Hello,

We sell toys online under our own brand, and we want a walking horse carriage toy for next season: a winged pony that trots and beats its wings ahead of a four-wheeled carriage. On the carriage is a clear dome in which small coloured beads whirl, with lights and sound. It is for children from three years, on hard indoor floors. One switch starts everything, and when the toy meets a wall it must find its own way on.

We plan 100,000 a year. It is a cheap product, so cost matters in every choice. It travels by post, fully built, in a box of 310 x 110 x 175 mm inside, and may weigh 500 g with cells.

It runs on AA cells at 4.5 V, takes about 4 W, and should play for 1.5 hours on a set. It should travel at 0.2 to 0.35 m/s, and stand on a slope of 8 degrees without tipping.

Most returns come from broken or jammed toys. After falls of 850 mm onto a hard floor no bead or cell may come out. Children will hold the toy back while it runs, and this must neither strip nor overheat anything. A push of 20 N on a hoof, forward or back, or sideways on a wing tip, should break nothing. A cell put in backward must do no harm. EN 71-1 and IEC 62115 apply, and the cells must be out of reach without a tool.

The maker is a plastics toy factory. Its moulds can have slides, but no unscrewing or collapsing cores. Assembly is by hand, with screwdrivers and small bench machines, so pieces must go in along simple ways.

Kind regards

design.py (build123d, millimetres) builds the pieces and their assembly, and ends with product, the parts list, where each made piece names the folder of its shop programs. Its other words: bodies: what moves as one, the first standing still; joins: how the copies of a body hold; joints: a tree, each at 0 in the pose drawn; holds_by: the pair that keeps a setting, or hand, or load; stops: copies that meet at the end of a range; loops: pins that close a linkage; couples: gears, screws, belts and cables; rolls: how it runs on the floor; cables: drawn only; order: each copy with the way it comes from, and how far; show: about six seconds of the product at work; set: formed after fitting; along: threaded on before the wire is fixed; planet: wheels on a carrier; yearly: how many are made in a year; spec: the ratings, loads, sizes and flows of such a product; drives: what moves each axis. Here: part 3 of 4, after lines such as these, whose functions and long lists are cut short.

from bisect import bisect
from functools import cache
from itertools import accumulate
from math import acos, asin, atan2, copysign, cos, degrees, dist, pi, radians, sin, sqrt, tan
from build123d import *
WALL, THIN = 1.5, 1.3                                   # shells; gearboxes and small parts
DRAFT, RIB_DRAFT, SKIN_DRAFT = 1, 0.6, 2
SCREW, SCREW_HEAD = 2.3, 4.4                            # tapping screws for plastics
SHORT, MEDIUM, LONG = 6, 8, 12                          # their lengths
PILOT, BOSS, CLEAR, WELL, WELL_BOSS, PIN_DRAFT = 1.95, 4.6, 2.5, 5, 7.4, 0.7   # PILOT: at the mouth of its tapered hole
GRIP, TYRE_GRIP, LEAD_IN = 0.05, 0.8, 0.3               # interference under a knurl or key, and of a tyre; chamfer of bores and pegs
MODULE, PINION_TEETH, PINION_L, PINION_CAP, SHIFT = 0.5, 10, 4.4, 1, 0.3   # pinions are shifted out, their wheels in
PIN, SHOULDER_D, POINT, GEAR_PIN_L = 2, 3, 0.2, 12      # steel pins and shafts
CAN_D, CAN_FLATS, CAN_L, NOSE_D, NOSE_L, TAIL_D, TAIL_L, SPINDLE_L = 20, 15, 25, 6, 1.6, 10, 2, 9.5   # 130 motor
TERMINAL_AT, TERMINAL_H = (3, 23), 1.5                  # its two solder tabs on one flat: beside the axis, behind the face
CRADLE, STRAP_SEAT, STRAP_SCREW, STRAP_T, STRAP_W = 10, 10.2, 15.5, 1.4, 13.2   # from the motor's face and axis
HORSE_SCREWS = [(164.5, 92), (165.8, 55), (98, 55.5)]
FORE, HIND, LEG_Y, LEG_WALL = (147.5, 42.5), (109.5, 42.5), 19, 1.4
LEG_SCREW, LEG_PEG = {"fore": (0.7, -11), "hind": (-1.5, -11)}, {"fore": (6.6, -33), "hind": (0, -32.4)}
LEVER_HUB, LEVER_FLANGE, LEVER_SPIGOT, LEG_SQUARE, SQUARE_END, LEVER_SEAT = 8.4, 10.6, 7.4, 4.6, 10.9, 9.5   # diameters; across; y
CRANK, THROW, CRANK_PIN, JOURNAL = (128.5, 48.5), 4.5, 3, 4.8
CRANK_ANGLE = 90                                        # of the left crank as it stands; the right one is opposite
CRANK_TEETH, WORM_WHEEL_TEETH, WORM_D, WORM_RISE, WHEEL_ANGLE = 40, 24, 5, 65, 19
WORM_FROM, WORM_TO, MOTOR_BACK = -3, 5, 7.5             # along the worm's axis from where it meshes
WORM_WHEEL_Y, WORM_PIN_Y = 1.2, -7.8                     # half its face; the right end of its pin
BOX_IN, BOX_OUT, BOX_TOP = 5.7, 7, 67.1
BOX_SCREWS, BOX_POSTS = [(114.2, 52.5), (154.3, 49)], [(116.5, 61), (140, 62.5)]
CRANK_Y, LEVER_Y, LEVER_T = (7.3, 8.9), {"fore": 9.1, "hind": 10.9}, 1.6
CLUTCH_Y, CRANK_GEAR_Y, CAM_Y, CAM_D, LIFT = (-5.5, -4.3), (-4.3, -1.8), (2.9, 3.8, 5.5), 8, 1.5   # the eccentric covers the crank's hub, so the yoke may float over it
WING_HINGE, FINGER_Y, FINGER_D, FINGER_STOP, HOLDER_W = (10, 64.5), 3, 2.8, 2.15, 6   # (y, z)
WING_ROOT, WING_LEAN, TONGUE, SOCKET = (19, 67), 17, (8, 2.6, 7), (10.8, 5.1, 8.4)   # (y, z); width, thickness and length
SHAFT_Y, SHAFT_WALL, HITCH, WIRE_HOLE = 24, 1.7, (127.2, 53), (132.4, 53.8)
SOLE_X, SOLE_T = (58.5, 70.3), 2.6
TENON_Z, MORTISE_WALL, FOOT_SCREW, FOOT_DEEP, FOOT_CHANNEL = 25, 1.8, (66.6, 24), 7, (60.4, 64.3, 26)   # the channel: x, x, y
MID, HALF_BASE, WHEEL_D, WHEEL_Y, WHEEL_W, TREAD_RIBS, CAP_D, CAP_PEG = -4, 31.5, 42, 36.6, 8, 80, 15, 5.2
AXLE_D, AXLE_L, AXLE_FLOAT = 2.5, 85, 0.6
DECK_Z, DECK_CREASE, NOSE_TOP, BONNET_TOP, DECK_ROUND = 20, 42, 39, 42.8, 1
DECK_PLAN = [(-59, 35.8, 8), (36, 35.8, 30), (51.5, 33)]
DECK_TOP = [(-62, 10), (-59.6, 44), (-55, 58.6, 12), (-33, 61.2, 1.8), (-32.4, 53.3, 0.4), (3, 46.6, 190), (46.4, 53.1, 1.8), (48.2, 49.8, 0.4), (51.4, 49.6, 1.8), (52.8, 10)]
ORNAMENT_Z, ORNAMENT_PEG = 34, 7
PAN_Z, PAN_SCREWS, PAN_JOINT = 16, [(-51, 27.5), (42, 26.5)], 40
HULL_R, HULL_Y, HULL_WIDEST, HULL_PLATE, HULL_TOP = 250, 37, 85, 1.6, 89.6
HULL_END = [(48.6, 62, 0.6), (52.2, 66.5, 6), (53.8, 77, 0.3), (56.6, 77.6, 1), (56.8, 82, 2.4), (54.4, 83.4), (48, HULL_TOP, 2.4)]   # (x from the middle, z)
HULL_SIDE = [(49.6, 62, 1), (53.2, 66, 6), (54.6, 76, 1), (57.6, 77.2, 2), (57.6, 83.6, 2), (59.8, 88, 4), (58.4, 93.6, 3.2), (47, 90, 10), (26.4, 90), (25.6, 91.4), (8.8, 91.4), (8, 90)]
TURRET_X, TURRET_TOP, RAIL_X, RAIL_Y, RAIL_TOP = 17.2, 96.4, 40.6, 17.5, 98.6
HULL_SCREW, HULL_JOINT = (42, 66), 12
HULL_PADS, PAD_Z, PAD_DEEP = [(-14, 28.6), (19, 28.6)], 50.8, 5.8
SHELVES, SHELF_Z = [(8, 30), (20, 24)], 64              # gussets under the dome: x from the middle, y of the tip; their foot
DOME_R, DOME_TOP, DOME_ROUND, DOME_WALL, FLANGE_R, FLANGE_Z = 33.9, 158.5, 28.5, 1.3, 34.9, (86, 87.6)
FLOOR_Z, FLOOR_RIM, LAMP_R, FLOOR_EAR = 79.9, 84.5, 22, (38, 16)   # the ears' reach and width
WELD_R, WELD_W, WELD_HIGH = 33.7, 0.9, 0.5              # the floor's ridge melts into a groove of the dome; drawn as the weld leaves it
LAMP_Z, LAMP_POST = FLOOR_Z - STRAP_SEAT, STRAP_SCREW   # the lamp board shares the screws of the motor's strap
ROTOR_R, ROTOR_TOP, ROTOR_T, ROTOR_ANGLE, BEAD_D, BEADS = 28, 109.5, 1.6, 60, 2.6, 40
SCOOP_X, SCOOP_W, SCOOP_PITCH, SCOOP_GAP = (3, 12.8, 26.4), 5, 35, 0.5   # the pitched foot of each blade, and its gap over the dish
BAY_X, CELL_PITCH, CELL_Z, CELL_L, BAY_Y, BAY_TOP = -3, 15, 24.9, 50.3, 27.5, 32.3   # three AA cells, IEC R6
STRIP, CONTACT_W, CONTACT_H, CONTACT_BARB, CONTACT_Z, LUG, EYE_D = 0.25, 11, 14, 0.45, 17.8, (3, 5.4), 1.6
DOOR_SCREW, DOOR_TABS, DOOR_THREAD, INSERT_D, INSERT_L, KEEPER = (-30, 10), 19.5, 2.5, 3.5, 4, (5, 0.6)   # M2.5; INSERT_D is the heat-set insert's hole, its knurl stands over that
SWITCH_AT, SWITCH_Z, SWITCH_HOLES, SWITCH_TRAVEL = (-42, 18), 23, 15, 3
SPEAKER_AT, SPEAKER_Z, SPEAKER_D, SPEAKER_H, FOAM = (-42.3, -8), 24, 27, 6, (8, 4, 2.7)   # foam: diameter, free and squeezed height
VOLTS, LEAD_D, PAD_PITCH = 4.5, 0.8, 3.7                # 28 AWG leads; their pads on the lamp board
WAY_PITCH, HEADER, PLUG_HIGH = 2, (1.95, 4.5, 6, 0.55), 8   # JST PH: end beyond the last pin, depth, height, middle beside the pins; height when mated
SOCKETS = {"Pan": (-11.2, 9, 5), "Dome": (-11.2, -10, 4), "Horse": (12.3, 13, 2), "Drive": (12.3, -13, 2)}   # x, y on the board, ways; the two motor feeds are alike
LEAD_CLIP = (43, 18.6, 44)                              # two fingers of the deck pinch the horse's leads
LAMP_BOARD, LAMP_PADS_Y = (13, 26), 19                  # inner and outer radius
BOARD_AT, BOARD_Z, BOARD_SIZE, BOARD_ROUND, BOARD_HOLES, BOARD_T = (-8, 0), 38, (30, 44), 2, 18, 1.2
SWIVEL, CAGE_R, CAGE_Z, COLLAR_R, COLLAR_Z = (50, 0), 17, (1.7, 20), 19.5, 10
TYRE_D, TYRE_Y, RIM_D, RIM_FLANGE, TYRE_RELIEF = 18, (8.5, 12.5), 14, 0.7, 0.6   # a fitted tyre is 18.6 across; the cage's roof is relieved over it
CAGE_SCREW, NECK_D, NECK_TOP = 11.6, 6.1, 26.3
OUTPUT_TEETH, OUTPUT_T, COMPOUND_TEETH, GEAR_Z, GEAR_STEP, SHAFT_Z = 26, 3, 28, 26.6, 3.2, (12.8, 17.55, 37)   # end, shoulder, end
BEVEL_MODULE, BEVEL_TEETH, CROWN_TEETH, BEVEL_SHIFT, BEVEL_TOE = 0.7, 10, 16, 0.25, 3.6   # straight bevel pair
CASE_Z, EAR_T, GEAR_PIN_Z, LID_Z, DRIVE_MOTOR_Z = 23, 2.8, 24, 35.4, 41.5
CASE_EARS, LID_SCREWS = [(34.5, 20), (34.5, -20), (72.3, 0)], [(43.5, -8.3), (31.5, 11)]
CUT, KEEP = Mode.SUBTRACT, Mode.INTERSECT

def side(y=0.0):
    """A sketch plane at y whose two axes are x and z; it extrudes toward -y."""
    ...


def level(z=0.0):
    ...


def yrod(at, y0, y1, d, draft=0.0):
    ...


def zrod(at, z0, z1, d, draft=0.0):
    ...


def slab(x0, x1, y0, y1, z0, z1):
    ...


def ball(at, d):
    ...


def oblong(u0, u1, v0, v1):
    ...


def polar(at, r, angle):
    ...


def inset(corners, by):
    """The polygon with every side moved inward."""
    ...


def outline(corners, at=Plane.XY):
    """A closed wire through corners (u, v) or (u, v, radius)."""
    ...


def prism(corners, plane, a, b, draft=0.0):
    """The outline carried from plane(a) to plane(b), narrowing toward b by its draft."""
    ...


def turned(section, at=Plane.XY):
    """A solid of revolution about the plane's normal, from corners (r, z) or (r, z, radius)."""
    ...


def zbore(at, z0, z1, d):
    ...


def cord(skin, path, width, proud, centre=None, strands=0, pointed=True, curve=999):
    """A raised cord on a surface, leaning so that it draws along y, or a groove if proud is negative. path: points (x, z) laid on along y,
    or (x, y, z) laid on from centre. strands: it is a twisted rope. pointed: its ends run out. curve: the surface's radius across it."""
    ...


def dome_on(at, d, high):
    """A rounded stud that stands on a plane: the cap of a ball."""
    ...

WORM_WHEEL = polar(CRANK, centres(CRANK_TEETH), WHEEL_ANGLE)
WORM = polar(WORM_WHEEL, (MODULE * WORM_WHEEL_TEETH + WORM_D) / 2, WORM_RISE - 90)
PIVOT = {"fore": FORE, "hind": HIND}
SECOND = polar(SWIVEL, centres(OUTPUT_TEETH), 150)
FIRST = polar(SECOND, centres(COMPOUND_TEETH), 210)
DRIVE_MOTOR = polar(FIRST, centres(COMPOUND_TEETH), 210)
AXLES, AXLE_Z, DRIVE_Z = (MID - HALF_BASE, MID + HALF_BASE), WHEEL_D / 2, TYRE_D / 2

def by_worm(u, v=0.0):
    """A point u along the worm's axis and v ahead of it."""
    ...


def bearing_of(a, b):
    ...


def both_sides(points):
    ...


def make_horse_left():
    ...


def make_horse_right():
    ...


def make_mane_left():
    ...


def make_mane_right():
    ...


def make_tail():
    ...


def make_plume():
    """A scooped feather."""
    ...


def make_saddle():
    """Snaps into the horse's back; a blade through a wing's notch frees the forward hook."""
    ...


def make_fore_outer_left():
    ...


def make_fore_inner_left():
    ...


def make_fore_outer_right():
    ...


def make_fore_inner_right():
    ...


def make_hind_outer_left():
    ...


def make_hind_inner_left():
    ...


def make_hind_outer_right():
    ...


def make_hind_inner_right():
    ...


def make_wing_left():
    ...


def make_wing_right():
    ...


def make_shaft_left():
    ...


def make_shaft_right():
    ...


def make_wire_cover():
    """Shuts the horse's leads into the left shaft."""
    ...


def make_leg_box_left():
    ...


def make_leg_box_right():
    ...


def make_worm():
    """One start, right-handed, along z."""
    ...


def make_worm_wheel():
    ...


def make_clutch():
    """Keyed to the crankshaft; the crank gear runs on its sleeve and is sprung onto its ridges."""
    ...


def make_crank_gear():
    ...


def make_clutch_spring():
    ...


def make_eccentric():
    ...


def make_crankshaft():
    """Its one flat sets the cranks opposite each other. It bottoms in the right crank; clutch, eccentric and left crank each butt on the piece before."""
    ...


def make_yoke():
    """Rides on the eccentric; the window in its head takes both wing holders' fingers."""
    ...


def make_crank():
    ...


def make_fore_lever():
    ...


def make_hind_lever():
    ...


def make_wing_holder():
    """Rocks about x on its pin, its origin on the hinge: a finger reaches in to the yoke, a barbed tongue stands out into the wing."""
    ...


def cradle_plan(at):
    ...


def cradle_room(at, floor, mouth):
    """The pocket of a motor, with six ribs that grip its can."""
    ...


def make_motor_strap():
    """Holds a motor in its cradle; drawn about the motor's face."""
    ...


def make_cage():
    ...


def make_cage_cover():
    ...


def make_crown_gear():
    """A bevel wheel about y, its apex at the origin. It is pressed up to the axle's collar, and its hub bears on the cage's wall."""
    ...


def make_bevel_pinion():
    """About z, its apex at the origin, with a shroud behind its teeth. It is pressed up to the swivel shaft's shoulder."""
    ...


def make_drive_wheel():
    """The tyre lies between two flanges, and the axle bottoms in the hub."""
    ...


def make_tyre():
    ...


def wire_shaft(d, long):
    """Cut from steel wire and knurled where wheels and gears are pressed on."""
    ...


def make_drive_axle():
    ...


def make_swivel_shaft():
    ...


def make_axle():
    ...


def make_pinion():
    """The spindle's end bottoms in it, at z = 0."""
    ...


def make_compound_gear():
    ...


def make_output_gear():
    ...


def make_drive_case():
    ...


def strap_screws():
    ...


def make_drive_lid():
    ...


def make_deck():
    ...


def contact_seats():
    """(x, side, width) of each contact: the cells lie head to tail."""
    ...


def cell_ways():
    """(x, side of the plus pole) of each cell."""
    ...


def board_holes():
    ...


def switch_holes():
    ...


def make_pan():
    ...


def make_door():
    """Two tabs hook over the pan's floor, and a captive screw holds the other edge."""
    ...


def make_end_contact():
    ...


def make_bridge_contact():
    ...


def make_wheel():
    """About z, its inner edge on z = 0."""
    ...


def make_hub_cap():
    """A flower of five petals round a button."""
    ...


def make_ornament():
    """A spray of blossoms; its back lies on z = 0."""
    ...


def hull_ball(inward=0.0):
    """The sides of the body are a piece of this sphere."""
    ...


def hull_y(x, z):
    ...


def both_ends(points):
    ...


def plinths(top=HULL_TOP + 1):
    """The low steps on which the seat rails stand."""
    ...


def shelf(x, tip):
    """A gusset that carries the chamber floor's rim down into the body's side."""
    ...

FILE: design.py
def hull_half(right):
    skin, screws = hull_ball(), both_ends([HULL_SCREW])
    ends = [(MID + 51.6, 44), (MID + 51.8, 53, 6), *both_ends(HULL_END), (MID - 43, 54.5), (MID - 43, 44)]
    with BuildPart() as inside:
        add(prism(ends, side, HULL_Y, 0, 0.55))
        add(prism(inset([(ends[0][0], 38), *ends[1:-1], (ends[-1][0], 38)], 1.6), side, -0.1, HULL_Y, 0.55), mode=CUT)
        add([yrod(at, HULL_Y, -HULL_JOINT, WELL_BOSS + 0.9, 0.55) if right else yrod(at, HULL_Y, HULL_JOINT, BOSS + 0.5, 0.55) for at in screws])
        add([prism(oblong(x - 2.4, x + 2.4, PAD_Z - 0.05, PAD_Z + PAD_DEEP + 1), side, HULL_Y, y - 2.6, 0.55) for x, y in HULL_PADS])
        add([shelf(x, tip) for x, tip in both_ends(SHELVES)])
        add(plinths())
        for x, in both_ends([(RAIL_X,)]):               # seat rails
            add(prism([(x - 2.2, HULL_TOP), (x + 2.2, HULL_TOP), (x + 2.2, 93, 1), (x + 1.3, 93.6), (x + 2.2, 94.4, 1), (x + 2.2, RAIL_TOP, 2), (x - 2.2, RAIL_TOP, 2)], side, 0, RAIL_Y, DRAFT))
        add(hull_ball(HULL_PLATE / 2), mode=KEEP)
        add(zrod((MID, 0), FLANGE_Z[1] - 1, 100, 2 * DOME_R + 0.3), mode=CUT)
    with BuildPart() as hull:
        add(prism([(MID + 52.6, 44), (MID + 53, 53, 6), *both_ends(HULL_SIDE), (MID - 44, 54), (MID - 44, 44)], side, 20, 45))
        add(skin, mode=KEEP)
        add(hull_ball(HULL_PLATE), mode=CUT)
        add(inside.part)
        for s in (1, -1):
            at = lambda points: [(MID + s * x, z) for x, z in points]
            x = MID + s * TURRET_X
            axis = Plane((MID + s * (TURRET_X - 1.4), hull_y(x, 85) - 20, 0), x_dir=(0, -1, 0), z_dir=(0, 0, 1))
            add(turned([(12, 68), (19.6, 68), (21.4, 77, 20), (21.6, 91.2, 0.5), (12, 91.2)], axis) - hull_ball(1))
            for r, a in [(0, 0), *((2.5, 90 + 72 * k) for k in range(5))]:      # a blossom on each turret
                u, z = polar((0, 84.4), r, a)
                add(dome_on(Plane((axis.origin.X + u, axis.origin.Y + 21, z), z_dir=(0, 1, 0)), 2.4, 1.15 + 0.15 * (r == 0)))
            for y in (32.6, 36.8):
                add(prism([(u, v, 2.2) for u, v in oblong(x - 6.6, x + 6.6, 90.6, TURRET_TOP)], side, 34.8, y, 12))
            add(cord(skin, at([(1, 61.5), (8, 60.4), (16, 65), (25, 72.6), (36, 75), (46, 74.2), (52.4, 75.6)]), 3.6, 1.2))      # the wave and its crests
            add(cord(skin, at([(26.6, 78), (32, 82), (40, 84.2), (49, 84.6), (54.4, 86.4), (55.6, 89.6)]), 2.6, 0.9))
            add(cord(skin, at([(30, 77.6), (35, 79.2), (42, 78.8), (48, 78.4), (52.4, 80), (53.4, 82.4)]), 2.4, 0.8))
            add(cord(skin, at([(24.6, 74.8), (29, 76.2), (36, 77), (42, 76.6)]), 1.2, 0.6))
            add(cord(skin, at([(27, 82.4), (28, 86.4), (31.6, 88.2), (35.4, 87), (40, 88), (45, 87.8)]), 2, 0.8))           # scroll under the rim
            for u, z in ((50, 81.6), (52, 88.6)):                                                                            # the crests' curls
                add(cord(skin, at([polar((u, z), 2.1, a) for a in (-10, 45, 100, 155, 210)]), 1, 0.6))
            add(cord(skin, at([(0.8, 74.6), (4.6, 78), (7.4, 83), (6, 87), (2.6, 87.2), (0.9, 84.4)]), 2.2, 0.9))           # half of the heart
            studs = [(3, 72.4, 3.6), (7.4, 72.4, 3.2), (5, 66.4, 6), (18, 59.4, 6.4), (25, 61.4, 5), (30.4, 64.4, 4.6), (35, 68.6, 4.4), (47.8, 69.4, 4.6), (50, 81.6, 2.2), (52, 88.6, 2.2)]
            for u, z, d in studs + [(29, 57.6, 4), (36, 60, 4), (45, 58.6, 5.4)] * (s > 0):
                add(ball((MID + s * u, hull_y(MID + s * u, z) + 1 - d * 0.7, z), d * 1.4) - hull_ball(1))
        add(cord(skin, [(-31, 55.6), (-16, 53), (2, 51.8), (22, 52.6), (43, 54.8)], 3.2, 0.9))                              # keel moulding
        add(cord(skin, [(MID - 12, 70), (MID, 70), (MID + 12, 70)], 1.8, 0.7))
        add(prism(inset(DECK_TOP, -0.42), side, -14, 40, 0.4), mode=CUT)
        add([zrod(at, PAD_Z - 1, PAD_Z + PAD_DEEP, PILOT) for at in HULL_PADS], mode=CUT)
        if right:
            add([yrod(at, HULL_Y, 1.8 - HULL_JOINT, WELL + 0.85, 0.55) for at in screws], mode=CUT)
            add([yrod(at, -HULL_JOINT - 1, 0, CLEAR) for at in screws], mode=CUT)
            mirror(about=Plane.XZ, mode=Mode.REPLACE)
        else:
            add([yrod(at, HULL_JOINT - 0.1, HULL_JOINT + 11, PILOT, PIN_DRAFT) for at in screws], mode=CUT)
    return hull.part


def make_hull_left():
    return hull_half(False)


def make_hull_right():
    return hull_half(True)


def dome_section(wall=0.0):
    lean = (DOME_TOP - FLANGE_Z[1]) * tan(radians(DRAFT))
    return [(DOME_R - wall - lean, DOME_TOP - wall, DOME_ROUND - wall), (0, DOME_TOP - wall)]


def weld_ring(root, tip):
    z = FLANGE_Z[0]
    return turned([(WELD_R - root / 2, z), (WELD_R + root / 2, z), (WELD_R + tip / 2, z + WELD_HIGH), (WELD_R - tip / 2, z + WELD_HIGH)])


def make_dome():
    with BuildPart() as dome:
        add(turned([(DOME_R - DOME_WALL + 0.03, FLANGE_Z[0]), (FLANGE_R, FLANGE_Z[0]), (FLANGE_R, FLANGE_Z[1]), (DOME_R, FLANGE_Z[1]), *dome_section(),
                    *dome_section(DOME_WALL)[::-1]]))
        add(weld_ring(WELD_W + 0.15, WELD_W / 2), mode=CUT)
    return dome.part


def floor_section():
    """The underside of the dished chamber floor, from its middle outward."""
    return [(NOSE_D / 2 + 0.06, FLOOR_Z), (13, FLOOR_Z), (DOME_R - 3, FLOOR_RIM), (FLANGE_R, FLOOR_RIM)]


def dish_z(r):
    """The height of the dish's face."""
    (_, low), (flat, _), (edge, high), _ = floor_section()
    return low + FLANGE_Z[0] - FLOOR_RIM + max(r - flat + 0.2, 0) * (high - low) / (edge - flat + 0.2)


def make_chamber_floor():
    """Welded to the dome by ultrasound once the beads are in. It carries the rotor's motor and the lamp board, and lets the light through;
    its two ears lie under the body's top."""
    lip, (reach, wide) = DOME_R - DOME_WALL - 0.15, FLOOR_EAR
    with BuildPart() as floor:
        add(turned([*floor_section(), (FLANGE_R, FLANGE_Z[0]), (lip, FLANGE_Z[0]), (lip - 0.1, FLANGE_Z[0] + 2), (lip - 1.1, FLANGE_Z[0] + 2), (lip - 1.45, FLANGE_Z[0]),
                    (12.8, dish_z(0)), (NOSE_D / 2 + 0.06, dish_z(0))]))
        add(weld_ring(WELD_W, WELD_W / 4))
        ears = prism([(u, v, 2) for u, v in oblong(-reach, reach, -wide / 2, wide / 2)], level, FLOOR_RIM, FLANGE_Z[1] + 0.2, DRAFT)
        add(ears.cut(zrod((0, 0), FLOOR_RIM, FLANGE_Z[0], 2 * lip), zrod((0, 0), FLANGE_Z[0], FLANGE_Z[1] + 1, 2 * FLANGE_R + 0.4)))
        add(prism(cradle_plan((0, 0)), level, FLOOR_Z, FLOOR_Z - CRADLE, PIN_DRAFT), rotation=(0, 0, 90))
        add(cradle_room((0, 0), FLOOR_Z, FLOOR_Z - CRADLE), rotation=(0, 0, 90), mode=CUT)
        add([zrod((s * LAMP_POST, 0), FLOOR_Z + 1.4, LAMP_Z + BOARD_T, BOSS + 0.2, RIB_DRAFT) for s in (1, -1)])
        add([zrod((s * LAMP_POST, 0), LAMP_Z + BOARD_T, FLOOR_Z + 0.3, PILOT, PIN_DRAFT) for s in (1, -1)], mode=CUT)
        add([zrod((s * (SHELVES[1][0] + 2), 25.4), FLOOR_RIM + 0.5, FLOOR_RIM - 2.5, 2) for s in (1, -1)])       # keys beside the shelf ribs
    return floor.part


def scoop_edge(x):
    """The height of a scoop's leading edge."""
    return dish_z(sqrt(x * x + SCOOP_W ** 2)) + SCOOP_GAP


def scoop_part(section):
    """A solid along a blade's foot, from corners (ahead of the blade, above the leading edge)."""
    return Solid.make_loft([outline([(u, scoop_edge(x) + v) for u, v in section], Plane.YZ.offset(x)) for x in SCOOP_X], ruled=True)


def make_rotor():
    """Two round blades, whose feet are pitched forward like a fan's: these pass under the beads, and drive them and the air up the wall."""
    low, half, rise = dish_z(0) + 0.7, ROTOR_T / 2, tan(radians(SCOOP_PITCH))
    heel = (SCOOP_W - 0.6 + half) * rise
    blade = [(0, scoop_edge(0) + heel), *((x, scoop_edge(x) + heel) for x in SCOOP_X), (ROTOR_R + 0.6, ROTOR_TOP - 4, 9), (18, ROTOR_TOP + 2.4, 7), (5, 101, 6), (0, 101)]
    scoop = scoop_part([(SCOOP_W, 0), (SCOOP_W, 0.5), (half, 0.5 + (SCOOP_W - half) * rise), (half, heel + 1), (-half, heel + 1), (-half, heel), (SCOOP_W - 0.6, 0)])
    with BuildPart() as rotor:
        for angle in (0, 180):
            add([prism(blade, side, -half, half), scoop], rotation=(0, 0, angle))
        add(turned([(0, low), (2.2, low), (2.2, 101.6, 2), (0, 101.6)]))
        add(zbore((0, 0), low, FLOOR_Z + SPINDLE_L, PIN - GRIP), mode=CUT)
    return rotor.part


def make_sound_board():
    with BuildPart() as board:
        with BuildSketch():
            RectangleRounded(*BOARD_SIZE, BOARD_ROUND)
            with Locations((0, BOARD_HOLES), (0, -BOARD_HOLES)):
                Circle(CLEAR / 2, mode=CUT)
        extrude(amount=BOARD_T)
    return board.part


def make_lamp_board():
    with BuildPart() as board:
        with BuildSketch():
            Circle(LAMP_BOARD[1])
            Circle(LAMP_BOARD[0], mode=CUT)
            with Locations((LAMP_POST, 0), (-LAMP_POST, 0)):
                Circle(CLEAR / 2, mode=CUT)
        extrude(amount=BOARD_T)
    return board.part


# ---------------------------------------------------------------- bought parts
def make_motor_can():
    with BuildPart() as motor:
        add(zrod((0, 0), -CAN_L, 0, CAN_D))
        add(slab(-CAN_FLATS / 2, CAN_FLATS / 2, -20, 20, -CAN_L, 0), mode=KEEP)
        add(zrod((0, 0), 0, NOSE_L, NOSE_D))
        add(zrod((0, 0), -CAN_L, -CAN_L - TAIL_L, TAIL_D))
        add([Pos(0, s * TERMINAL_AT[0], -TERMINAL_AT[1]) * slab(-CAN_FLATS / 2, -CAN_FLATS / 2 - TERMINAL_H, -0.8, 0.8, -0.2, 0.2) for s in (1, -1)])
        add(zrod((0, 0), -CAN_L, NOSE_L, PIN + 0.06), mode=CUT)
        add(zrod((0, 0), -CAN_L + 4, -3, 12.6), mode=CUT)
    return motor.part


def make_motor_armature():
    with BuildPart() as armature:
        add(zrod((0, 0), -CAN_L + 0.1, SPINDLE_L, PIN))
        add(zrod((0, 0), -CAN_L + 4.1, -3.1, 12))
    return armature.part


def make_screw(long):
    with BuildPart() as screw:
        add(turned([(0, -long), (0.25, -long), (SCREW / 2, 0.8 * SCREW - long), (SCREW / 2, 0), (SCREW_HEAD / 2, 0), (SCREW_HEAD / 2, 1.1), (1.45, 1.9), (0, 1.9)]))
        for angle in (0, 90):                            # cross recess
            add(prism([(-1.25, 2), (-0.4, 0.6), (0.4, 0.6), (1.25, 2)], side, -0.25, 0.25).rotate(Axis.Z, angle), mode=CUT)
    return screw.part


def make_door_screw():
    with BuildPart() as screw:
        add(turned([(0, -SHORT), (0.95, -SHORT), (DOOR_THREAD / 2, 0.3 - SHORT), (DOOR_THREAD / 2, 0), (2.5, 0), (2.5, 0.9), (1.45, 2.1), (0, 2.1)]))
        for angle in (0, 90):                            # cross recess
            add(prism([(-1.25, 2.2), (-0.4, 0.7), (0.4, 0.7), (1.25, 2.2)], side, -0.25, 0.25).rotate(Axis.Z, angle), mode=CUT)
    return screw.part


def ring(outer, inner, high):
    with BuildPart() as piece:
        with BuildSketch():
            Circle(outer / 2)
            Circle(inner / 2, mode=CUT)
        extrude(amount=high)
    return piece.part


def make_insert():
    return ring(INSERT_D, DOOR_THREAD, -INSERT_L)


def make_keeper():
    return ring(KEEPER[0], DOOR_THREAD, KEEPER[1])


def make_foam():
    with BuildPart() as foam:
        add(zrod((0, 0), 0, FOAM[1], FOAM[0]))
    return foam.part


def make_gear_pin():
    return wire_shaft(PIN, GEAR_PIN_L)


def make_thrust_washer():
    return ring(12, 6.4, 1.6)


def make_cell():
    with BuildPart() as cell:
        add(turned([(0, 0), (6.75, 0), (7.15, 0.5), (7.15, 48.6), (6.75, 49.1), (2.55, 49.1), (2.55, CELL_L), (0, CELL_L)]))
    return cell.part


def make_switch_body():
    """Its flange lies on z = 0, the knob points down."""
    with BuildPart() as switch:
        with BuildSketch():
            Rectangle(5.6, SWITCH_HOLES + 4.6)
            with Locations((0, SWITCH_HOLES / 2), (0, -SWITCH_HOLES / 2)):
                Circle(CLEAR / 2, mode=CUT)
        extrude(amount=0.5)
        add(slab(-2.8, 2.8, -5.1, 5.1, 0, 5.4))
        add([slab(-0.7, 0.7, y - 0.2, y + 0.2, 5.4, 8.4) for y in (-3, 0, 3)])
        add(slab(-2.1, 2.1, -2.5 - SWITCH_TRAVEL / 2, 2.5 + SWITCH_TRAVEL / 2, 0.5, 3.6), mode=CUT)
        add(slab(-1.6, 1.6, -1.7 - SWITCH_TRAVEL / 2, 1.7 + SWITCH_TRAVEL / 2, 0, 1), mode=CUT)
    return switch.part

def make_switch_knob():
    with BuildPart() as knob:
        add(slab(-2.05, 2.05, -2.5, 2.5, 0.55, 3.55))
        add(slab(-1.5, 1.5, -1.5, 1.5, -10, 0.55))
    return knob.part


def make_speaker():
    with BuildPart() as speaker:
        add(turned([(0, 0.8), (11.5, 0.8), (11.5, 0), (SPEAKER_D / 2, 0), (SPEAKER_D / 2, 2.2), (7.5, 3.6), (7.5, SPEAKER_H), (0, SPEAKER_H)]))
    return speaker.part


def plug_body(ways, grip=0.0):
    half, deep = (ways - 1) * WAY_PITCH / 2 + HEADER[0] - 0.6 + grip / 2, HEADER[1] / 2 - 0.6
    return [slab(-deep, deep, -half, half, 1.6, HEADER[2]), slab(deep, deep + 0.6, -0.5, 0.5, 1.6, HEADER[2])]


def make_socket(ways):
    """A shrouded header that stands on z = 0; the slot in one wall is its key."""
    end, deep, high, _ = HEADER
    with BuildPart() as socket:
        Box(deep, (ways - 1) * WAY_PITCH + 2 * end, high, align=(Align.CENTER, Align.CENTER, Align.MIN))
        add(plug_body(ways), mode=CUT)
    return socket.part


def make_plug(ways):
    end, deep, high, _ = HEADER
    with BuildPart() as plug:
        with Locations((0, 0, high)):
            Box(deep, (ways - 1) * WAY_PITCH + 2 * end - 0.1, PLUG_HIGH - high, align=(Align.CENTER, Align.CENTER, Align.MIN))
        add(plug_body(ways, GRIP))
    return plug.part


def make_bead():
    with BuildPart() as bead:
        Sphere(BEAD_D / 2)
    return bead.part


DOWN, TO_LEFT, TO_RIGHT = Rot(180, 0, 0), Rot(-90, 0, 0), Rot(90, 0, 0)   # where a piece's own z then points


def on_side(at, y=0.0, angle=0.0):
    return Pos(at[0], y, at[1]) * Rot(0, -angle, 0)


def meshing(at, count, other, other_count, other_angle):
    """The angle at which a gear has a gap facing its partner's tooth."""
    way = bearing_of(other, at)
    return way + 180 + 180 / count + (way - other_angle) * other_count / count


def crank_pin(s):
    return polar(CRANK, s * THROW, CRANK_ANGLE)


def lever_angle(kind, s):
    return bearing_of(PIVOT[kind], crank_pin(s))


def leg_place(kind, s):
    return on_side(PIVOT[kind], s * LEG_Y, lever_angle(kind, s) - bearing_of(PIVOT[kind], CRANK))


def swing(kind, s):
    """A leg's range about +y, from where it stands."""
    half, now = degrees(asin(THROW / dist(PIVOT[kind], CRANK))), lever_angle(kind, s) - bearing_of(PIVOT[kind], CRANK)
    return [round(now - half - 0.1, 1), round(now + half + 0.1, 1)]


def wing_place(s):
    return Pos(CRANK[0], s * WING_ROOT[0], WING_ROOT[1]) * Rot(-s * WING_LEAN, 0, 0)


def contact_place(x, s):
    return Pos(x, s * (BAY_Y - 0.15), CONTACT_Z) * Rot(0, 0, 90 - 90 * s) * TO_RIGHT


def socket_place(name):
    x, y, _ = SOCKETS[name]
    return Pos(BOARD_AT[0] + x - HEADER[3], BOARD_AT[1] + y, BOARD_Z + BOARD_T)


def bead_places(colour):
    r, count, top = DOME_R - WALL - BEAD_D / 2 - 1.4, 4 * BEADS, DOME_TOP - DOME_ROUND
    for k in range(colour, count, 4):
        run = 79 * (k / count) ** 1.35
        rise = max(run - (top - 91), 0) / (DOME_ROUND - 3.4)
        out, z = r - (DOME_ROUND - 3.4) * (1 - cos(rise)) + (1.35 - run / 55) * (run < 30), 91 + min(run, top - 91) + (DOME_ROUND - 3.4) * sin(rise)
        yield Pos(*polar((MID, 0), out, 137.5 * k + 4 * sin(k * k)), z)


WORM_WHEEL_TURN = meshing(WORM_WHEEL, PINION_TEETH, CRANK, CRANK_TEETH, 0)
SECOND_TURN = meshing(SECOND, PINION_TEETH, SWIVEL, OUTPUT_TEETH, 0)
FIRST_TURN = meshing(FIRST, PINION_TEETH, SECOND, COMPOUND_TEETH, SECOND_TURN)
PINION_TURN = meshing(DRIVE_MOTOR, PINION_TEETH, FIRST, COMPOUND_TEETH, FIRST_TURN)
WORM_TURN = 180 - (WORM_WHEEL_TURN - WORM_RISE + 90) * WORM_WHEEL_TEETH
WORM_PLACE = on_side(WORM, 0, WORM_RISE - 90)
LEG_MOTOR = on_side(by_worm(MOTOR_BACK), 0, WORM_RISE - 90) * DOWN * Rot(0, 0, 180)
WHEEL_MOTOR = Pos(*DRIVE_MOTOR, DRIVE_MOTOR_Z) * DOWN
ROTOR_MOTOR = Pos(MID, 0, FLOOR_Z) * Rot(0, 0, 90)
DOOR_SEAT = Pos(*DOOR_SCREW, PAN_Z + WALL)
WHEELS = [Pos(x, s * WHEEL_Y, AXLE_Z) * way for x in AXLES for s, way in ((1, TO_LEFT), (-1, TO_RIGHT))]
DRIVE_WHEELS = [Pos(SWIVEL[0], s * TYRE_Y[0], DRIVE_Z) * way for s, way in ((1, TO_LEFT), (-1, TO_RIGHT))]
LEGS = [("fore", 1), ("fore", -1), ("hind", 1), ("hind", -1)]
DECK_SIDE = DECK_PLAN[0][1] - (ORNAMENT_Z - DECK_Z) * tan(radians(DRAFT))
SCREWS = {
    "legs": (SHORT, [leg_place(kind, s) * on_side(LEG_SCREW[kind], -s * LEG_WALL) * (TO_RIGHT if s > 0 else TO_LEFT) for kind, s in LEGS]),
    "switch": (SHORT, [Pos(*at, SWITCH_Z + 0.5) for at in switch_holes()]),
    "board": (SHORT, [Pos(*at, BOARD_Z + BOARD_T) for at in board_holes()]),
    "levers": (MEDIUM, [on_side(PIVOT[kind], s * LEVER_SEAT) * (TO_RIGHT if s > 0 else TO_LEFT) for kind, s in LEGS]),
    "horse": (MEDIUM, [on_side(at, -1.8) * TO_RIGHT for at in HORSE_SCREWS]),
    "hitch": (MEDIUM, [on_side(HITCH, s * (SHAFT_Y + WALL)) * way for s, way in ((1, TO_LEFT), (-1, TO_RIGHT))]),
    "hull": (MEDIUM, [on_side(at, HULL_JOINT - 1.8) * TO_RIGHT for at in both_ends([HULL_SCREW])]),
    "pads": (MEDIUM, [Pos(*at, PAD_Z - 2.8) * DOWN for at in both_sides(HULL_PADS)]),
    "lamps": (MEDIUM, [Pos(MID + s * LAMP_POST, 0, LAMP_Z - STRAP_T) * DOWN for s in (1, -1)]),
    "cage": (MEDIUM, [Pos(SWIVEL[0] + s * CAGE_SCREW, 0, DRIVE_Z - 1.5) * DOWN for s in (1, -1)]),
    "lid": (MEDIUM, [Pos(*at, LID_Z + THIN + 0.1) for at in LID_SCREWS]),
    "pan": (MEDIUM, [Pos(*at, PAN_JOINT - 1.8) * DOWN for at in both_sides(PAN_SCREWS)]),
    "feet": (MEDIUM, [Pos(*at, TENON_Z - MORTISE_WALL) * DOWN for at in both_sides([FOOT_SCREW])]),
    "case": (MEDIUM, [Pos(*at, CASE_Z + EAR_T) for at in CASE_EARS]),
    "strap": (MEDIUM, [Pos(*at, DRIVE_MOTOR_Z + STRAP_SEAT + STRAP_T) for at in strap_screws()]),
    "box": (LONG, [on_side(at, -BOX_OUT) * TO_RIGHT for at in BOX_SCREWS]),
}
SCREW_NAMES = {SHORT: "Short screw", MEDIUM: "Screw", LONG: "Long screw"}


def screw_places(long):
    return [place for size, places in SCREWS.values() if size == long for place in places]


def screws(job):
    """The names of the screws that do this job."""
    long, places = SCREWS[job]
    before = sum(len(SCREWS[other][1]) for other in list(SCREWS)[:list(SCREWS).index(job)] if SCREWS[other][0] == long)
    return [f"{SCREW_NAMES[long]}-{before + k + 1}" for k in range(len(places))]


if __name__ == "__main__":
    wheel, hub_cap, axle, ornament, compound = make_wheel(), make_hub_cap(), make_axle(), make_ornament(), make_compound_gear()
    motor, armature, bead, cell, crank, holder = make_motor_can(), make_motor_armature(), make_bead(), make_cell(), make_crank(), make_wing_holder()
    fore_lever, hind_lever, drive_wheel, tyre = make_fore_lever(), make_hind_lever(), make_drive_wheel(), make_tyre()
    end_contact, bridge, gear_pin, strap = make_end_contact(), make_bridge_contact(), make_gear_pin(), make_motor_strap()
    short, medium, long_screw = make_screw(SHORT), make_screw(MEDIUM), make_screw(LONG)
    assembly = Compound(children=[
        Location() * make_pan(),  # Underpan-1
        Location() * make_deck(),  # Deck-1
        Location() * make_door(),  # Battery door-1
        Pos(*DOOR_SCREW, PAN_Z) * DOWN * make_door_screw(),  # Door screw-1
        DOOR_SEAT * make_keeper(),  # Retaining washer-1
        DOOR_SEAT * Pos(0, 0, KEEPER[1]) * DOWN * make_insert(),  # Insert-1
        Location() * make_hull_left(),  # Body left-1
        Location() * make_hull_right(),  # Body right-1
        *[Pos(MID, s * DECK_SIDE, ORNAMENT_Z) * Rot(0, 0, 90 + 90 * s) * Rot(90 - DRAFT, 0, 0) * ornament for s in (1, -1)],  # Ornament
        *[place * wheel for place in WHEELS],  # Wheel
        *[place * Pos(0, 0, WHEEL_W) * hub_cap for place in WHEELS],  # Hub cap
        *[Pos(x, -AXLE_L / 2, AXLE_Z) * TO_LEFT * axle for x in AXLES],  # Axle
        Pos(MID, 0, 0) * make_dome(),  # Dome-1
        Pos(MID, 0, 0) * make_chamber_floor(),  # Chamber floor-1
        Pos(MID, 0, 0) * Rot(0, 0, ROTOR_ANGLE) * make_rotor(),  # Rotor-1
        ROTOR_MOTOR * motor,  # Rotor motor-1
        ROTOR_MOTOR * armature,  # Rotor motor armature-1
        Pos(MID, 0, LAMP_Z) * make_lamp_board(),  # Lamp board-1
        *[place * bead for place in bead_places(0)],  # White bead
        *[place * bead for place in bead_places(1)],  # Green bead
        *[place * bead for place in bead_places(2)],  # Yellow bead
        *[place * bead for place in bead_places(3)],  # Pink bead
        *[contact_place(x, s) * end_contact for x, s, _ in contact_seats()[::2]],  # End contact
        *[contact_place(x, s) * bridge for x, s, _ in contact_seats()[1::2]],  # Bridge contact
        *[Pos(x, -s * CELL_L / 2, CELL_Z) * (TO_LEFT if s > 0 else TO_RIGHT) * cell for x, s in cell_ways()],  # Cell
        Pos(*SWITCH_AT, SWITCH_Z) * make_switch_body(),  # Switch-1
        Pos(*SWITCH_AT, SWITCH_Z) * Pos(0, SWITCH_TRAVEL / 2, 0) * make_switch_knob(),  # Switch knob-1
        Pos(*SPEAKER_AT, SPEAKER_Z) * make_speaker(),  # Speaker-1
        Pos(*SPEAKER_AT, SPEAKER_Z + SPEAKER_H) * make_foam(),  # Foam pad-1
        Pos(*BOARD_AT, BOARD_Z) * make_sound_board(),  # Sound board-1
        socket_place("Pan") * make_socket(SOCKETS["Pan"][2]),  # Pan socket-1
        socket_place("Pan") * make_plug(SOCKETS["Pan"][2]),  # Pan plug-1
        socket_place("Dome") * make_socket(SOCKETS["Dome"][2]),  # Dome socket-1
        socket_place("Dome") * make_plug(SOCKETS["Dome"][2]),  # Dome plug-1
        socket_place("Horse") * make_socket(SOCKETS["Horse"][2]),  # Horse socket-1
        socket_place("Horse") * make_plug(SOCKETS["Horse"][2]),  # Horse plug-1
        socket_place("Drive") * make_socket(SOCKETS["Drive"][2]),  # Drive socket-1
        socket_place("Drive") * make_plug(SOCKETS["Drive"][2]),  # Drive plug-1
        Location() * make_drive_case(),  # Drive case-1
        Location() * make_drive_lid(),  # Drive lid-1
        WHEEL_MOTOR * motor,  # Drive motor-1
        WHEEL_MOTOR * armature,  # Drive motor armature-1
        *[place * strap for place in (ROTOR_MOTOR, WHEEL_MOTOR)],  # Motor strap
        Pos(*DRIVE_MOTOR, DRIVE_MOTOR_Z - SPINDLE_L) * Rot(0, 0, PINION_TURN) * make_pinion(),  # Pinion-1
        Pos(*SWIVEL, DRIVE_Z) * make_bevel_pinion(),  # Bevel pinion-1
        Pos(*FIRST, GEAR_Z + GEAR_STEP) * Rot(0, 0, FIRST_TURN) * compound,  # Compound gear-1
        Pos(*SECOND, GEAR_Z) * Rot(0, 0, SECOND_TURN) * compound,  # Compound gear-2
        *[Pos(*at, GEAR_PIN_Z) * gear_pin for at in (FIRST, SECOND)],  # Gear pin
        Pos(*SWIVEL, GEAR_Z) * make_output_gear(),  # Output gear-1
        Pos(*SWIVEL, SHAFT_Z[0]) * make_swivel_shaft(),  # Swivel shaft-1
        Pos(*SWIVEL, CAGE_Z[1]) * make_thrust_washer(),  # Thrust washer-1
        Pos(*SWIVEL) * make_cage(),  # Cage-1
        Pos(*SWIVEL) * make_cage_cover(),  # Cage cover-1
        Pos(SWIVEL[0], 0, DRIVE_Z) * make_crown_gear(),  # Crown gear-1
        Pos(SWIVEL[0], -TYRE_Y[1], DRIVE_Z) * TO_LEFT * make_drive_axle(),  # Drive axle-1
        *[place * drive_wheel for place in DRIVE_WHEELS],  # Drive wheel
        *[place * tyre for place in DRIVE_WHEELS],  # Tyre
        Pos(0, SHAFT_Y, 0) * make_shaft_left(),  # Shaft left-1
        Pos(0, -SHAFT_Y, 0) * make_shaft_right(),  # Shaft right-1
        Pos(0, SHAFT_Y, 0) * make_wire_cover(),  # Wire cover-1
        Location() * make_horse_left(),  # Horse left-1
        Location() * make_horse_right(),  # Horse right-1
        Location() * make_mane_left(),  # Mane left-1
        Location() * make_mane_right(),  # Mane right-1
        Location() * make_tail(),  # Tail-1
        Location() * make_plume(),  # Plume-1
        Location() * make_saddle(),  # Saddle-1
        wing_place(1) * make_wing_left(),  # Wing left-1
        wing_place(-1) * make_wing_right(),  # Wing right-1
        *[Pos(CRANK[0], s * WING_HINGE[0], WING_HINGE[1]) * Rot(0, 0, 90 - 90 * s) * holder for s in (1, -1)],  # Wing holder
        leg_place("fore", 1) * make_fore_outer_left(),  # Foreleg outer left-1
        leg_place("fore", 1) * make_fore_inner_left(),  # Foreleg inner left-1
        leg_place("fore", -1) * make_fore_outer_right(),  # Foreleg outer right-1
        leg_place("fore", -1) * make_fore_inner_right(),  # Foreleg inner right-1
        leg_place("hind", 1) * make_hind_outer_left(),  # Hind leg outer left-1
        leg_place("hind", 1) * make_hind_inner_left(),  # Hind leg inner left-1
        leg_place("hind", -1) * make_hind_outer_right(),  # Hind leg outer right-1
        leg_place("hind", -1) * make_hind_inner_right(),  # Hind leg inner right-1
        Location() * make_leg_box_left(),  # Leg gearbox left-1
        Location() * make_leg_box_right(),  # Leg gearbox right-1
        LEG_MOTOR * motor,  # Leg motor-1
        LEG_MOTOR * armature,  # Leg motor armature-1
        WORM_PLACE * Rot(0, 0, WORM_TURN) * make_worm(),  # Worm-1
        on_side(WORM_WHEEL, 0, WORM_WHEEL_TURN) * make_worm_wheel(),  # Worm wheel-1
        on_side(WORM_WHEEL, WORM_PIN_Y) * TO_LEFT * gear_pin,  # Gear pin-3
        *[Pos(CRANK[0] - GEAR_PIN_L / 2, s * WING_HINGE[0], WING_HINGE[1]) * Rot(0, 90, 0) * gear_pin for s in (1, -1)],  # Wing pin
        on_side(CRANK) * make_crankshaft(),  # Crankshaft-1
        on_side(CRANK) * make_clutch(),  # Clutch disc-1
        on_side(CRANK) * make_crank_gear(),  # Crank gear-1
        on_side(CRANK, CRANK_GEAR_Y[1]) * TO_LEFT * make_clutch_spring(),  # Clutch spring-1
        on_side(CRANK) * make_eccentric(),  # Eccentric-1
        on_side(CRANK) * make_yoke(),  # Yoke-1
        on_side(CRANK, 0, CRANK_ANGLE) * crank,  # Crank-1
        on_side(CRANK, 0, CRANK_ANGLE + 180) * DOWN * crank,  # Crank-2
        *[on_side(FORE, 0, lever_angle("fore", s)) * Rot(90 - 90 * s, 0, 0) * fore_lever for s in (1, -1)],  # Fore lever
        *[on_side(HIND, 0, lever_angle("hind", s)) * Rot(90 - 90 * s, 0, 0) * hind_lever for s in (1, -1)],  # Hind lever
        *[place * short for place in screw_places(SHORT)],  # Short screw
        *[place * medium for place in screw_places(MEDIUM)],  # Screw
        *[place * long_screw for place in screw_places(LONG)],  # Long screw
    ])

# ---------------------------------------------------------------- product
WHITE, BROWN, TEAL, LIME, BLACK, NATURAL = "#f4f2ee plastic", "#c4501e plastic", "#14a9cc plastic", "#9ad41c plastic", "#1d1f26 plastic", "#f1eddf plastic"
PINK, CLEAR_PINK, PURPLE, GEARBOX = "#ff8fb8 plastic", "#ff2a80 clear plastic", "#a04bc8 plastic", "#e6e4dc plastic"
POM, WIRE = "acetal (POM)", "cold-heading steel C10C"
SOFT = "TPE"        # the wings' grade is clear, tinted pink, of 70 Shore A, so that they fold
CRYSTAL = "ABS"     # the clear grade, tinted pink
MADE = {  # name: folder, material, finish, and whether it is a thin spring
    "Underpan": ("pan", "ABS", WHITE), "Deck": ("deck", "ABS", LIME), "Battery door": ("door", "ABS", WHITE),
    "Body left": ("hull_left", "ABS", TEAL), "Body right": ("hull_right", "ABS", TEAL), "Ornament": ("ornament", "ABS", PINK),
    "Wheel": ("wheel", "PP", WHITE), "Hub cap": ("hub_cap", "ABS", PURPLE), "Axle": ("axle", WIRE, "nickel"),
    "Dome": ("dome", "PC", "clear"), "Chamber floor": ("chamber_floor", "PC", "clear"), "Rotor": ("rotor", "PP", PINK),
    "Motor strap": ("motor_strap", "ABS", GEARBOX), "Bevel pinion": ("bevel_pinion", POM, NATURAL),
    "Lamp board": ("lamp_board", "FR4", "green"), "Sound board": ("sound_board", "FR4", "green"),
    "End contact": ("end_contact", "spring steel", "nickel", True), "Bridge contact": ("bridge_contact", "spring steel", "nickel", True),
    "Drive case": ("drive_case", "PA6", GEARBOX), "Drive lid": ("drive_lid", "PA6", GEARBOX), "Pinion": ("pinion", POM, NATURAL),
    "Compound gear": ("compound_gear", POM, NATURAL), "Output gear": ("output_gear", POM, NATURAL), "Swivel shaft": ("swivel_shaft", WIRE, "nickel"),
    "Cage": ("cage", POM, BLACK), "Cage cover": ("cage_cover", POM, BLACK), "Crown gear": ("crown_gear", POM, NATURAL),
    "Drive axle": ("drive_axle", WIRE, "nickel"), "Drive wheel": ("drive_wheel", POM, BLACK), "Tyre": ("tyre", "TPE", "black rubber"),
    "Shaft left": ("shaft_left", "ABS", BROWN), "Shaft right": ("shaft_right", "ABS", BROWN), "Wire cover": ("wire_cover", "ABS", BROWN),
    "Horse left": ("horse_left", "ABS", WHITE), "Horse right": ("horse_right", "ABS", WHITE),
    "Mane left": ("mane_left", "ABS", BROWN), "Mane right": ("mane_right", "ABS", BROWN), "Tail": ("tail", SOFT, BROWN),
    "Plume": ("plume", CRYSTAL, CLEAR_PINK), "Saddle": ("saddle", "ABS", BROWN),
    "Wing left": ("wing_left", SOFT, CLEAR_PINK), "Wing right": ("wing_right", SOFT, CLEAR_PINK), "Wing holder": ("wing_holder", POM, WHITE),
    **{f"{name} {shell} {hand}": (f"{kind}_{shell}_{hand}", "ABS", WHITE)
       for name, kind in (("Foreleg", "fore"), ("Hind leg", "hind")) for shell in ("outer", "inner") for hand in ("left", "right")},
    "Leg gearbox left": ("leg_box_left", "PA6", GEARBOX), "Leg gearbox right": ("leg_box_right", "PA6", GEARBOX), "Worm": ("worm", POM, NATURAL),
    "Worm wheel": ("worm_wheel", POM, NATURAL), "Crankshaft": ("crankshaft", WIRE, "nickel"), "Clutch disc": ("clutch", POM, NATURAL),
    "Crank gear": ("crank_gear", POM, NATURAL), "Clutch spring": ("clutch_spring", "spring steel", "steel"), "Eccentric": ("eccentric", POM, NATURAL),
    "Yoke": ("yoke", "PA6", NATURAL), "Crank": ("crank", POM, NATURAL), "Fore lever": ("fore_lever", "PA6", NATURAL), "Hind lever": ("hind_lever", "PA6", NATURAL),
}
STAKED = ("Ornament", "Hub cap", "Shaft left")
MOTOR = "130-size brushed DC motor 4.5 V 9000 rpm 0.25 A, knurled spindle"
SWITCH = "slide switch SPDT 30 V 2 A, flange holes at 15"
BOUGHT = {
    **{f"{job} motor": {"bought": f"{MOTOR} ({job.lower()})", "finish": "steel", "material": "steel", "grams": 11} for job in ("Drive", "Leg", "Rotor")},
    **{f"{job} motor armature": {"bought": f"{MOTOR} ({job.lower()})", "finish": "steel", "material": "steel", "grams": 5} for job in ("Drive", "Leg", "Rotor")},
    **{f"{colour} bead": {"bought": "expanded polystyrene bead 2.6", "finish": finish, "material": "expanded polystyrene", "grams": 0.0003, "rattles": True}
       for colour, finish in (("White", WHITE), ("Green", "#6fb868 plastic"), ("Yellow", "#ecdc62 plastic"), ("Pink", PINK))},
    "Cell": {"bought": "CELL AA", "grams": 23},
    "Switch": {"bought": SWITCH, "finish": "steel", "material": "steel", "grams": 0.9},
    "Switch knob": {"bought": SWITCH, "finish": BLACK, "material": POM, "grams": 0.2},
    "Speaker": {"bought": "mylar speaker 27 mm 8 ohm 0.25 W", "finish": "steel", "material": "steel", "grams": 5},
    **{f"{name} socket": {"bought": f"JST PH header B{ways}B-PH-K, 2 A", "finish": NATURAL, "material": "PA6", "grams": 0.06 * ways} for name, (*_, ways) in SOCKETS.items()},
    **{f"{name} plug": {"bought": f"JST PH plug PHR-{ways} with crimp terminals, 2 A", "finish": NATURAL, "material": "PA6", "grams": 0.05 * ways} for name, (*_, ways) in SOCKETS.items()},
    **{name: {"bought": f"ISO2338 {PIN}x{GEAR_PIN_L}"} for name in ("Gear pin", "Wing pin")}, "Thrust washer": {"bought": "NYLON M6"},
    "Door screw": {"bought": f"ISO7045 M{DOOR_THREAD}x{SHORT}"}, "Insert": {"bought": f"INSERT M{DOOR_THREAD}x{INSERT_L}"},
    "Retaining washer": {"bought": f"nylon retaining washer for M{DOOR_THREAD}", "finish": NATURAL, "material": "PA6", "grams": 0.01},
    "Foam pad": {"bought": f"self-adhesive foam pad {FOAM[0]} x {FOAM[1]}", "finish": "black rubber", "material": "foam", "grams": 0.02},
    **{name: {"bought": f"TAPPING {SCREW}x{long}"} for long, name in SCREW_NAMES.items()},
}
X, Y, Z, RIGHT, UNDER = [1, 0, 0], [0, 1, 0], [0, 0, 1], [0, -1, 0], [0, 0, -1]
HAND, OUT = {1: "left", -1: "right"}, {1: Y, -1: RIGHT}
LEG_NAME = {"fore": "Foreleg", "hind": "Hind leg"}
WORM_AXIS = [cos(radians(WORM_RISE)), 0, sin(radians(WORM_RISE))]


def xyz(at, y=0.0):
    return [at[0], y, at[1]]


def copies(name, *numbers):
    return [f"{name}-{n}" for n in numbers]


def leg(kind, s):
    return f"{HAND[s]} {LEG_NAME[kind].lower()}"


def shells(kind, s):
    return [f"{LEG_NAME[kind]} {shell} {HAND[s]}-1" for shell in ("outer", "inner")]


def lever_of(kind, s):
    return f"{kind.title()} lever-{1 if s > 0 else 2}"


def screw_of(job, kind, s):
    return screws(job)[LEGS.index((kind, s))]


def hinge(name, at, axis, on="frame", **more):
    return {"name": name, "type": "hinge", "on": on, "moves": name, "at": list(at), "axis": axis, **more}


def put(what, way=None, travel=30, **more):
    return {"put": [what] if isinstance(what, str) else what, **({"from": way, "travel": travel} if way else {}), **more}


def group(name, *steps):
    return {"group": name, "steps": list(steps)}


def hang_legs(s):
    """The steps that fit both legs to one half of the horse."""
    return [step for kind in ("hind", "fore") for step in (put("@" + leg(kind, s), OUT[s], 20), put(lever_of(kind, s), OUT[-s]), put(screw_of("levers", kind, s), OUT[-s]))]


def motor_of(job):
    return [f"{job} motor-1", f"{job} motor armature-1"]


def at_work(rolled, swivelled, trotted, seconds):
    return {"move": {"drive axle": 360 * rolled, "swivel shaft": -360 * (CROWN_RATIO * rolled + swivelled), "worm": -360 * LEG_RATIO * trotted,
                     "rotor": 720 * trotted}, "seconds": seconds, "steady": True}


def way_of(name, k):
    """Where the k-th lead leaves a plug."""
    x, y, ways = SOCKETS[name]
    return (BOARD_AT[0] + x - HEADER[3], BOARD_AT[1] + y + ((ways - 1) / 2 - k) * WAY_PITCH, BOARD_Z + BOARD_T + PLUG_HIGH)


def terminal(motor, k):
    return tuple((motor * Pos(-CAN_FLATS / 2 - TERMINAL_H, (2 * k - 1) * TERMINAL_AT[0], -TERMINAL_AT[1])).position)


def above(point, by=3.0, x=0.0, y=0.0):
    return (point[0] + x, point[1] + y, point[2] + by)


def lead(colour, *points):
    spots = [Vector(p) for p in points]
    ways = [((spots[min(k + 1, len(spots) - 1)] - p).normalized() if k < len(spots) - 1 else Vector()) + ((p - spots[k - 1]).normalized() if k else Vector()) for k, p in enumerate(spots)]
    return {"d": LEAD_D, "finish": f"{colour} plastic", "through": [["frame", list(p), list(way.normalized())] for p, way in zip(spots, ways)]}


def horse_lead(k):
    """From its plug in a loop to the deck's clip, up through the left shaft's tenon, along the shaft and to the tabs under the horse's throat."""
    o, (u, v), (x, y, z), foot, start = k - 0.5, WIRE_HOLE, LEAD_CLIP, FOOT_CHANNEL[1] - 1.1, way_of("Horse", k)
    tabs = MOTOR_BACK + TERMINAL_AT[1]
    return lead(("red", "black")[k], start, above(start, 3), (8, 17, 57 + o), (20, 21 - o, 66), (34, 21 - o, 60), (30, 19.5, 52 + o), (x - 8, y, z + 3 + o), (x, y, z + 2 + o),
                (x + 4.6, y + 1, z - 4 + o), (52.5 + o, 23, 26), (57 + o, 24.5, 20.6 + o), (foot - 1.5 + o, 25, 23.5), (foot + o, 25.3, 30), (foot + o, 25.5, NOSE_TOP),
                (foot + o + 0.2, 25.7, NOSE_TOP + SOLE_T + 1), (68 + o, 25.9, 49 - o), (81, 25.9, 55.4 - o), (90, 25.9, 57.2 - o), (100, 25.9, 57.6 - o), (116, 25.8, 57.8 - o),
                (122, 25, 58 - o), (128, 24.9, 57.9 - o), (u - o, 24.9, v + 2.6), *((u - o, deep, v) for deep in (23.2, 21, 18.8)), (137, 15.4, 56.6 - o), (147, 13.2, 57 - o),
                xyz(by_worm(tabs - 12 + o, 8), 11), xyz(by_worm(tabs - 5 + o, 10.2), 7), xyz(by_worm(tabs - 2 + o, 10.2), 4 - 4 * k), terminal(LEG_MOTOR, 1 - k))


def drive_lead(k):
    """From its plug to a tab on the motor's rear flat."""
    start, end = way_of("Drive", k), terminal(WHEEL_MOTOR, k)
    return lead(("red", "black")[k], start, above(start, 3), (11, end[1] - 4, 56), above(end, -2, -3.5), end)


def rotor_lead(k):
    """From the dome's plug, in a loop, to a tab on the motor's right flat."""
    o, start, end = k - 0.5, way_of("Dome", 2 + k), terminal(ROTOR_MOTOR, k)
    return lead(("red", "black")[k], start, above(start, 4), (-26 - 1.2 * o, -13 - 1.2 * o, 57), (-33 - 1.2 * o, -16, 66), (-20, -25 - 1.2 * o, 64),
                (-4, -25, 62 - 1.2 * o), above(end, 2, 2, -8), above(end, 0, 0, -3), end)


def lamp_lead(k):
    """From the dome's plug, in a loop, to the lamp board."""
    start, x = way_of("Dome", k), MID + (k - 0.5) * PAD_PITCH
    return lead(("red", "blue")[k], start, above(start, 4), (-25 + 1.2 * k, -3, 57), (-33 + 1.2 * k, 6, 65), (-28 + k, 18 - k, 62), (-14, 23 - 1.2 * k, 57),
                (x - 1, LAMP_PADS_Y + 1, LAMP_Z - 7 + k), (x, LAMP_PADS_Y, LAMP_Z))


PLUS_LUG, MINUS_LUG = ((x, s * (BAY_Y - 0.15 - STRIP), CONTACT_Z + CONTACT_H + LUG[1] - 0.5) for x, s, _ in contact_seats()[::2])
SWITCH_PINS = [(SWITCH_AT[0], SWITCH_AT[1] + y, SWITCH_Z + 8.4) for y in (0, 3)]
BEAD_NAMES = [f"{colour} bead-{n + 1}" for colour in ("White", "Green", "Yellow", "Pink") for n in range(BEADS)]
CONTACTS = [*copies("End contact", 1, 2), *copies("Bridge contact", 1, 2)]
FINGER = [(CRANK[0], s * FINGER_Y, WING_HINGE[1]) for s in (1, -1)]
LEG_RATIO, CROWN_RATIO = WORM_WHEEL_TEETH * CRANK_TEETH / PINION_TEETH, CROWN_TEETH / BEVEL_TEETH
FLAP = round(degrees(asin(LIFT / (WING_HINGE[0] - FINGER_Y))) + 0.1, 1)

product = {
    "name": "Winged horse with bead carriage",
    "yearly": 100000,
    "pieces": {**{name: dict(zip(("folder", "material", "finish", "flexible"), row), **({"set": True} if name in STAKED else {})) for name, row in MADE.items()}, **BOUGHT},
    "bodies": {
        "frame": ["Underpan-1"],
        "rear axle": ["Axle-1", *copies("Wheel", 1, 2), *copies("Hub cap", 1, 2)],
        "front axle": ["Axle-2", *copies("Wheel", 3, 4), *copies("Hub cap", 3, 4)],
        "swivel": ["Cage-1", "Cage cover-1", "Thrust washer-1", *screws("cage")],
        "drive axle": ["Drive axle-1", "Crown gear-1", *copies("Drive wheel", 1, 2), *copies("Tyre", 1, 2)],
        "swivel shaft": ["Swivel shaft-1", "Bevel pinion-1", "Output gear-1"],
        "second gear": ["Compound gear-2"], "first gear": ["Compound gear-1"], "drive armature": ["Drive motor armature-1", "Pinion-1"],
        "rotor": ["Rotor motor armature-1", "Rotor-1"],
        # the crank gear and its spring are not fast to the shaft: they slip over the clutch's ridges at 30 mN m
        "crank": ["Crankshaft-1", "Clutch disc-1", "Crank gear-1", "Clutch spring-1", "Eccentric-1", *copies("Crank", 1, 2)],
        "worm wheel": ["Worm wheel-1"], "worm": ["Leg motor armature-1", "Worm-1"],
        **{leg(*which): [lever_of(*which), *shells(*which), screw_of("legs", *which), screw_of("levers", *which)] for which in LEGS},
        "yoke": ["Yoke-1"], "left wing": ["Wing holder-1", "Wing pin-1", "Wing left-1"], "right wing": ["Wing holder-2", "Wing pin-2", "Wing right-1"],
        "switch": ["Switch knob-1"],
    },
    "joins": [[a, b, "press"] for a, b in [
        *((f"Wheel-{n}", f"Axle-{(n + 1) // 2}") for n in (1, 2, 3, 4)),
        ("Insert-1", "Underpan-1"),      # melted in
        ("Rotor-1", "Rotor motor armature-1"), ("Rotor motor-1", "Chamber floor-1"),
        ("Drive motor-1", "Drive lid-1"), ("Pinion-1", "Drive motor armature-1"), ("Bevel pinion-1", "Swivel shaft-1"), ("Output gear-1", "Swivel shaft-1"),
        *((f"Gear pin-{n}", "Drive case-1") for n in (1, 2)), ("Crown gear-1", "Drive axle-1"),
        *((f"Drive wheel-{n}", "Drive axle-1") for n in (1, 2)), *((f"Tyre-{n}", f"Drive wheel-{n}") for n in (1, 2)),
        ("Worm-1", "Leg motor armature-1"), ("Gear pin-3", "Leg gearbox right-1"),
        # the flat carries the torque, and the gearbox's walls and the levers shut these four in along it
        *((part, "Crankshaft-1") for part in ("Clutch disc-1", "Eccentric-1", "Crank-1", "Crank-2")),
        *((f"Wing pin-{n}", f"Wing holder-{n}") for n in (1, 2)),
        *((f"{name} plug-1", f"{name} socket-1") for name in SOCKETS)]] + [
        ["Wing left-1", "Wing holder-1", "snap"], ["Wing right-1", "Wing holder-2", "snap"], ["Dome-1", "Chamber floor-1", "weld"],
        *([f"{name} socket-1", "Sound board-1", "solder"] for name in SOCKETS),
        *([f"Hub cap-{n}", f"Wheel-{n}", "stake"] for n in (1, 2, 3, 4)), *([f"Ornament-{n}", "Deck-1", "stake"] for n in (1, 2)),
        ["Shaft left-1", "Wire cover-1", "stake"], ["Saddle-1", "Horse left-1", "snap"], ["Saddle-1", "Horse right-1", "snap"], ["Foam pad-1", "Speaker-1", "glue"]],
    "joints": [
        # the front axle also floats 0.6 upward in its notches
        hinge("rear axle", (AXLES[0], 0, AXLE_Z), Y), hinge("front axle", (AXLES[1], 0, AXLE_Z), Y),
        # a differential: the swivel shaft turns the wheels while the cage stands, and the whole cage when the wheels are blocked.
        # The cage's neck runs in the drive case; its angle is counted from the shaft
        hinge("swivel shaft", (*SWIVEL, NECK_TOP - 2), Z), hinge("swivel", (*SWIVEL, NECK_TOP - 2), Z, on="swivel shaft"),
        hinge("drive axle", (SWIVEL[0], 0, DRIVE_Z), Y, on="swivel"),
        hinge("second gear", (*SECOND, GEAR_Z + 2), Z), hinge("first gear", (*FIRST, GEAR_Z + 5), Z),
        hinge("drive armature", (*DRIVE_MOTOR, DRIVE_MOTOR_Z), Z), hinge("rotor", (MID, 0, FLOOR_Z), Z),
        hinge("crank", xyz(CRANK), Y), hinge("worm wheel", xyz(WORM_WHEEL), Y), hinge("worm", xyz(by_worm(MOTOR_BACK)), WORM_AXIS),
        *(hinge(leg(kind, s), xyz(PIVOT[kind], s * 12), Y, range=swing(kind, s)) for kind, s in LEGS),
        {"name": "yoke", "type": "slide", "on": "frame", "moves": "yoke", "at": xyz(CRANK, CAM_Y[2] - 0.8), "axis": Z, "range": [-LIFT, LIFT]},
        *(hinge(f"{HAND[s]} wing", (CRANK[0], s * WING_HINGE[0], WING_HINGE[1]), X, range=[-FLAP, FLAP]) for s in (1, -1)),
        {"name": "switch", "type": "slide", "on": "frame", "moves": "switch", "at": [*SWITCH_AT, SWITCH_Z + 2], "axis": Y, "range": [-SWITCH_TRAVEL, 0],
         "holds_by": ["Switch knob-1", "Switch-1"]},
    ],
    "stops": [{"joint": "switch", "at": at, "between": ["Switch knob-1", "Switch-1"]} for at in (-SWITCH_TRAVEL, 0)],
    "loops": [
        *({"between": [leg(kind, s), "crank"], "type": "slot", "at": xyz(crank_pin(s), s * (LEVER_Y[kind] + LEVER_T / 2)), "axis": Y,
           "along": xyz(polar((0, 0), 1, lever_angle(kind, s)))} for kind, s in LEGS),
        {"between": ["yoke", "crank"], "type": "slot", "at": [CRANK[0] + LIFT, CAM_Y[2] - 0.8, CRANK[1]], "axis": Y, "along": X},
        *({"between": ["yoke", f"{HAND[s]} wing"], "type": "slot", "at": list(at), "axis": X, "along": Y} for s, at in zip((1, -1), FINGER)),
    ],
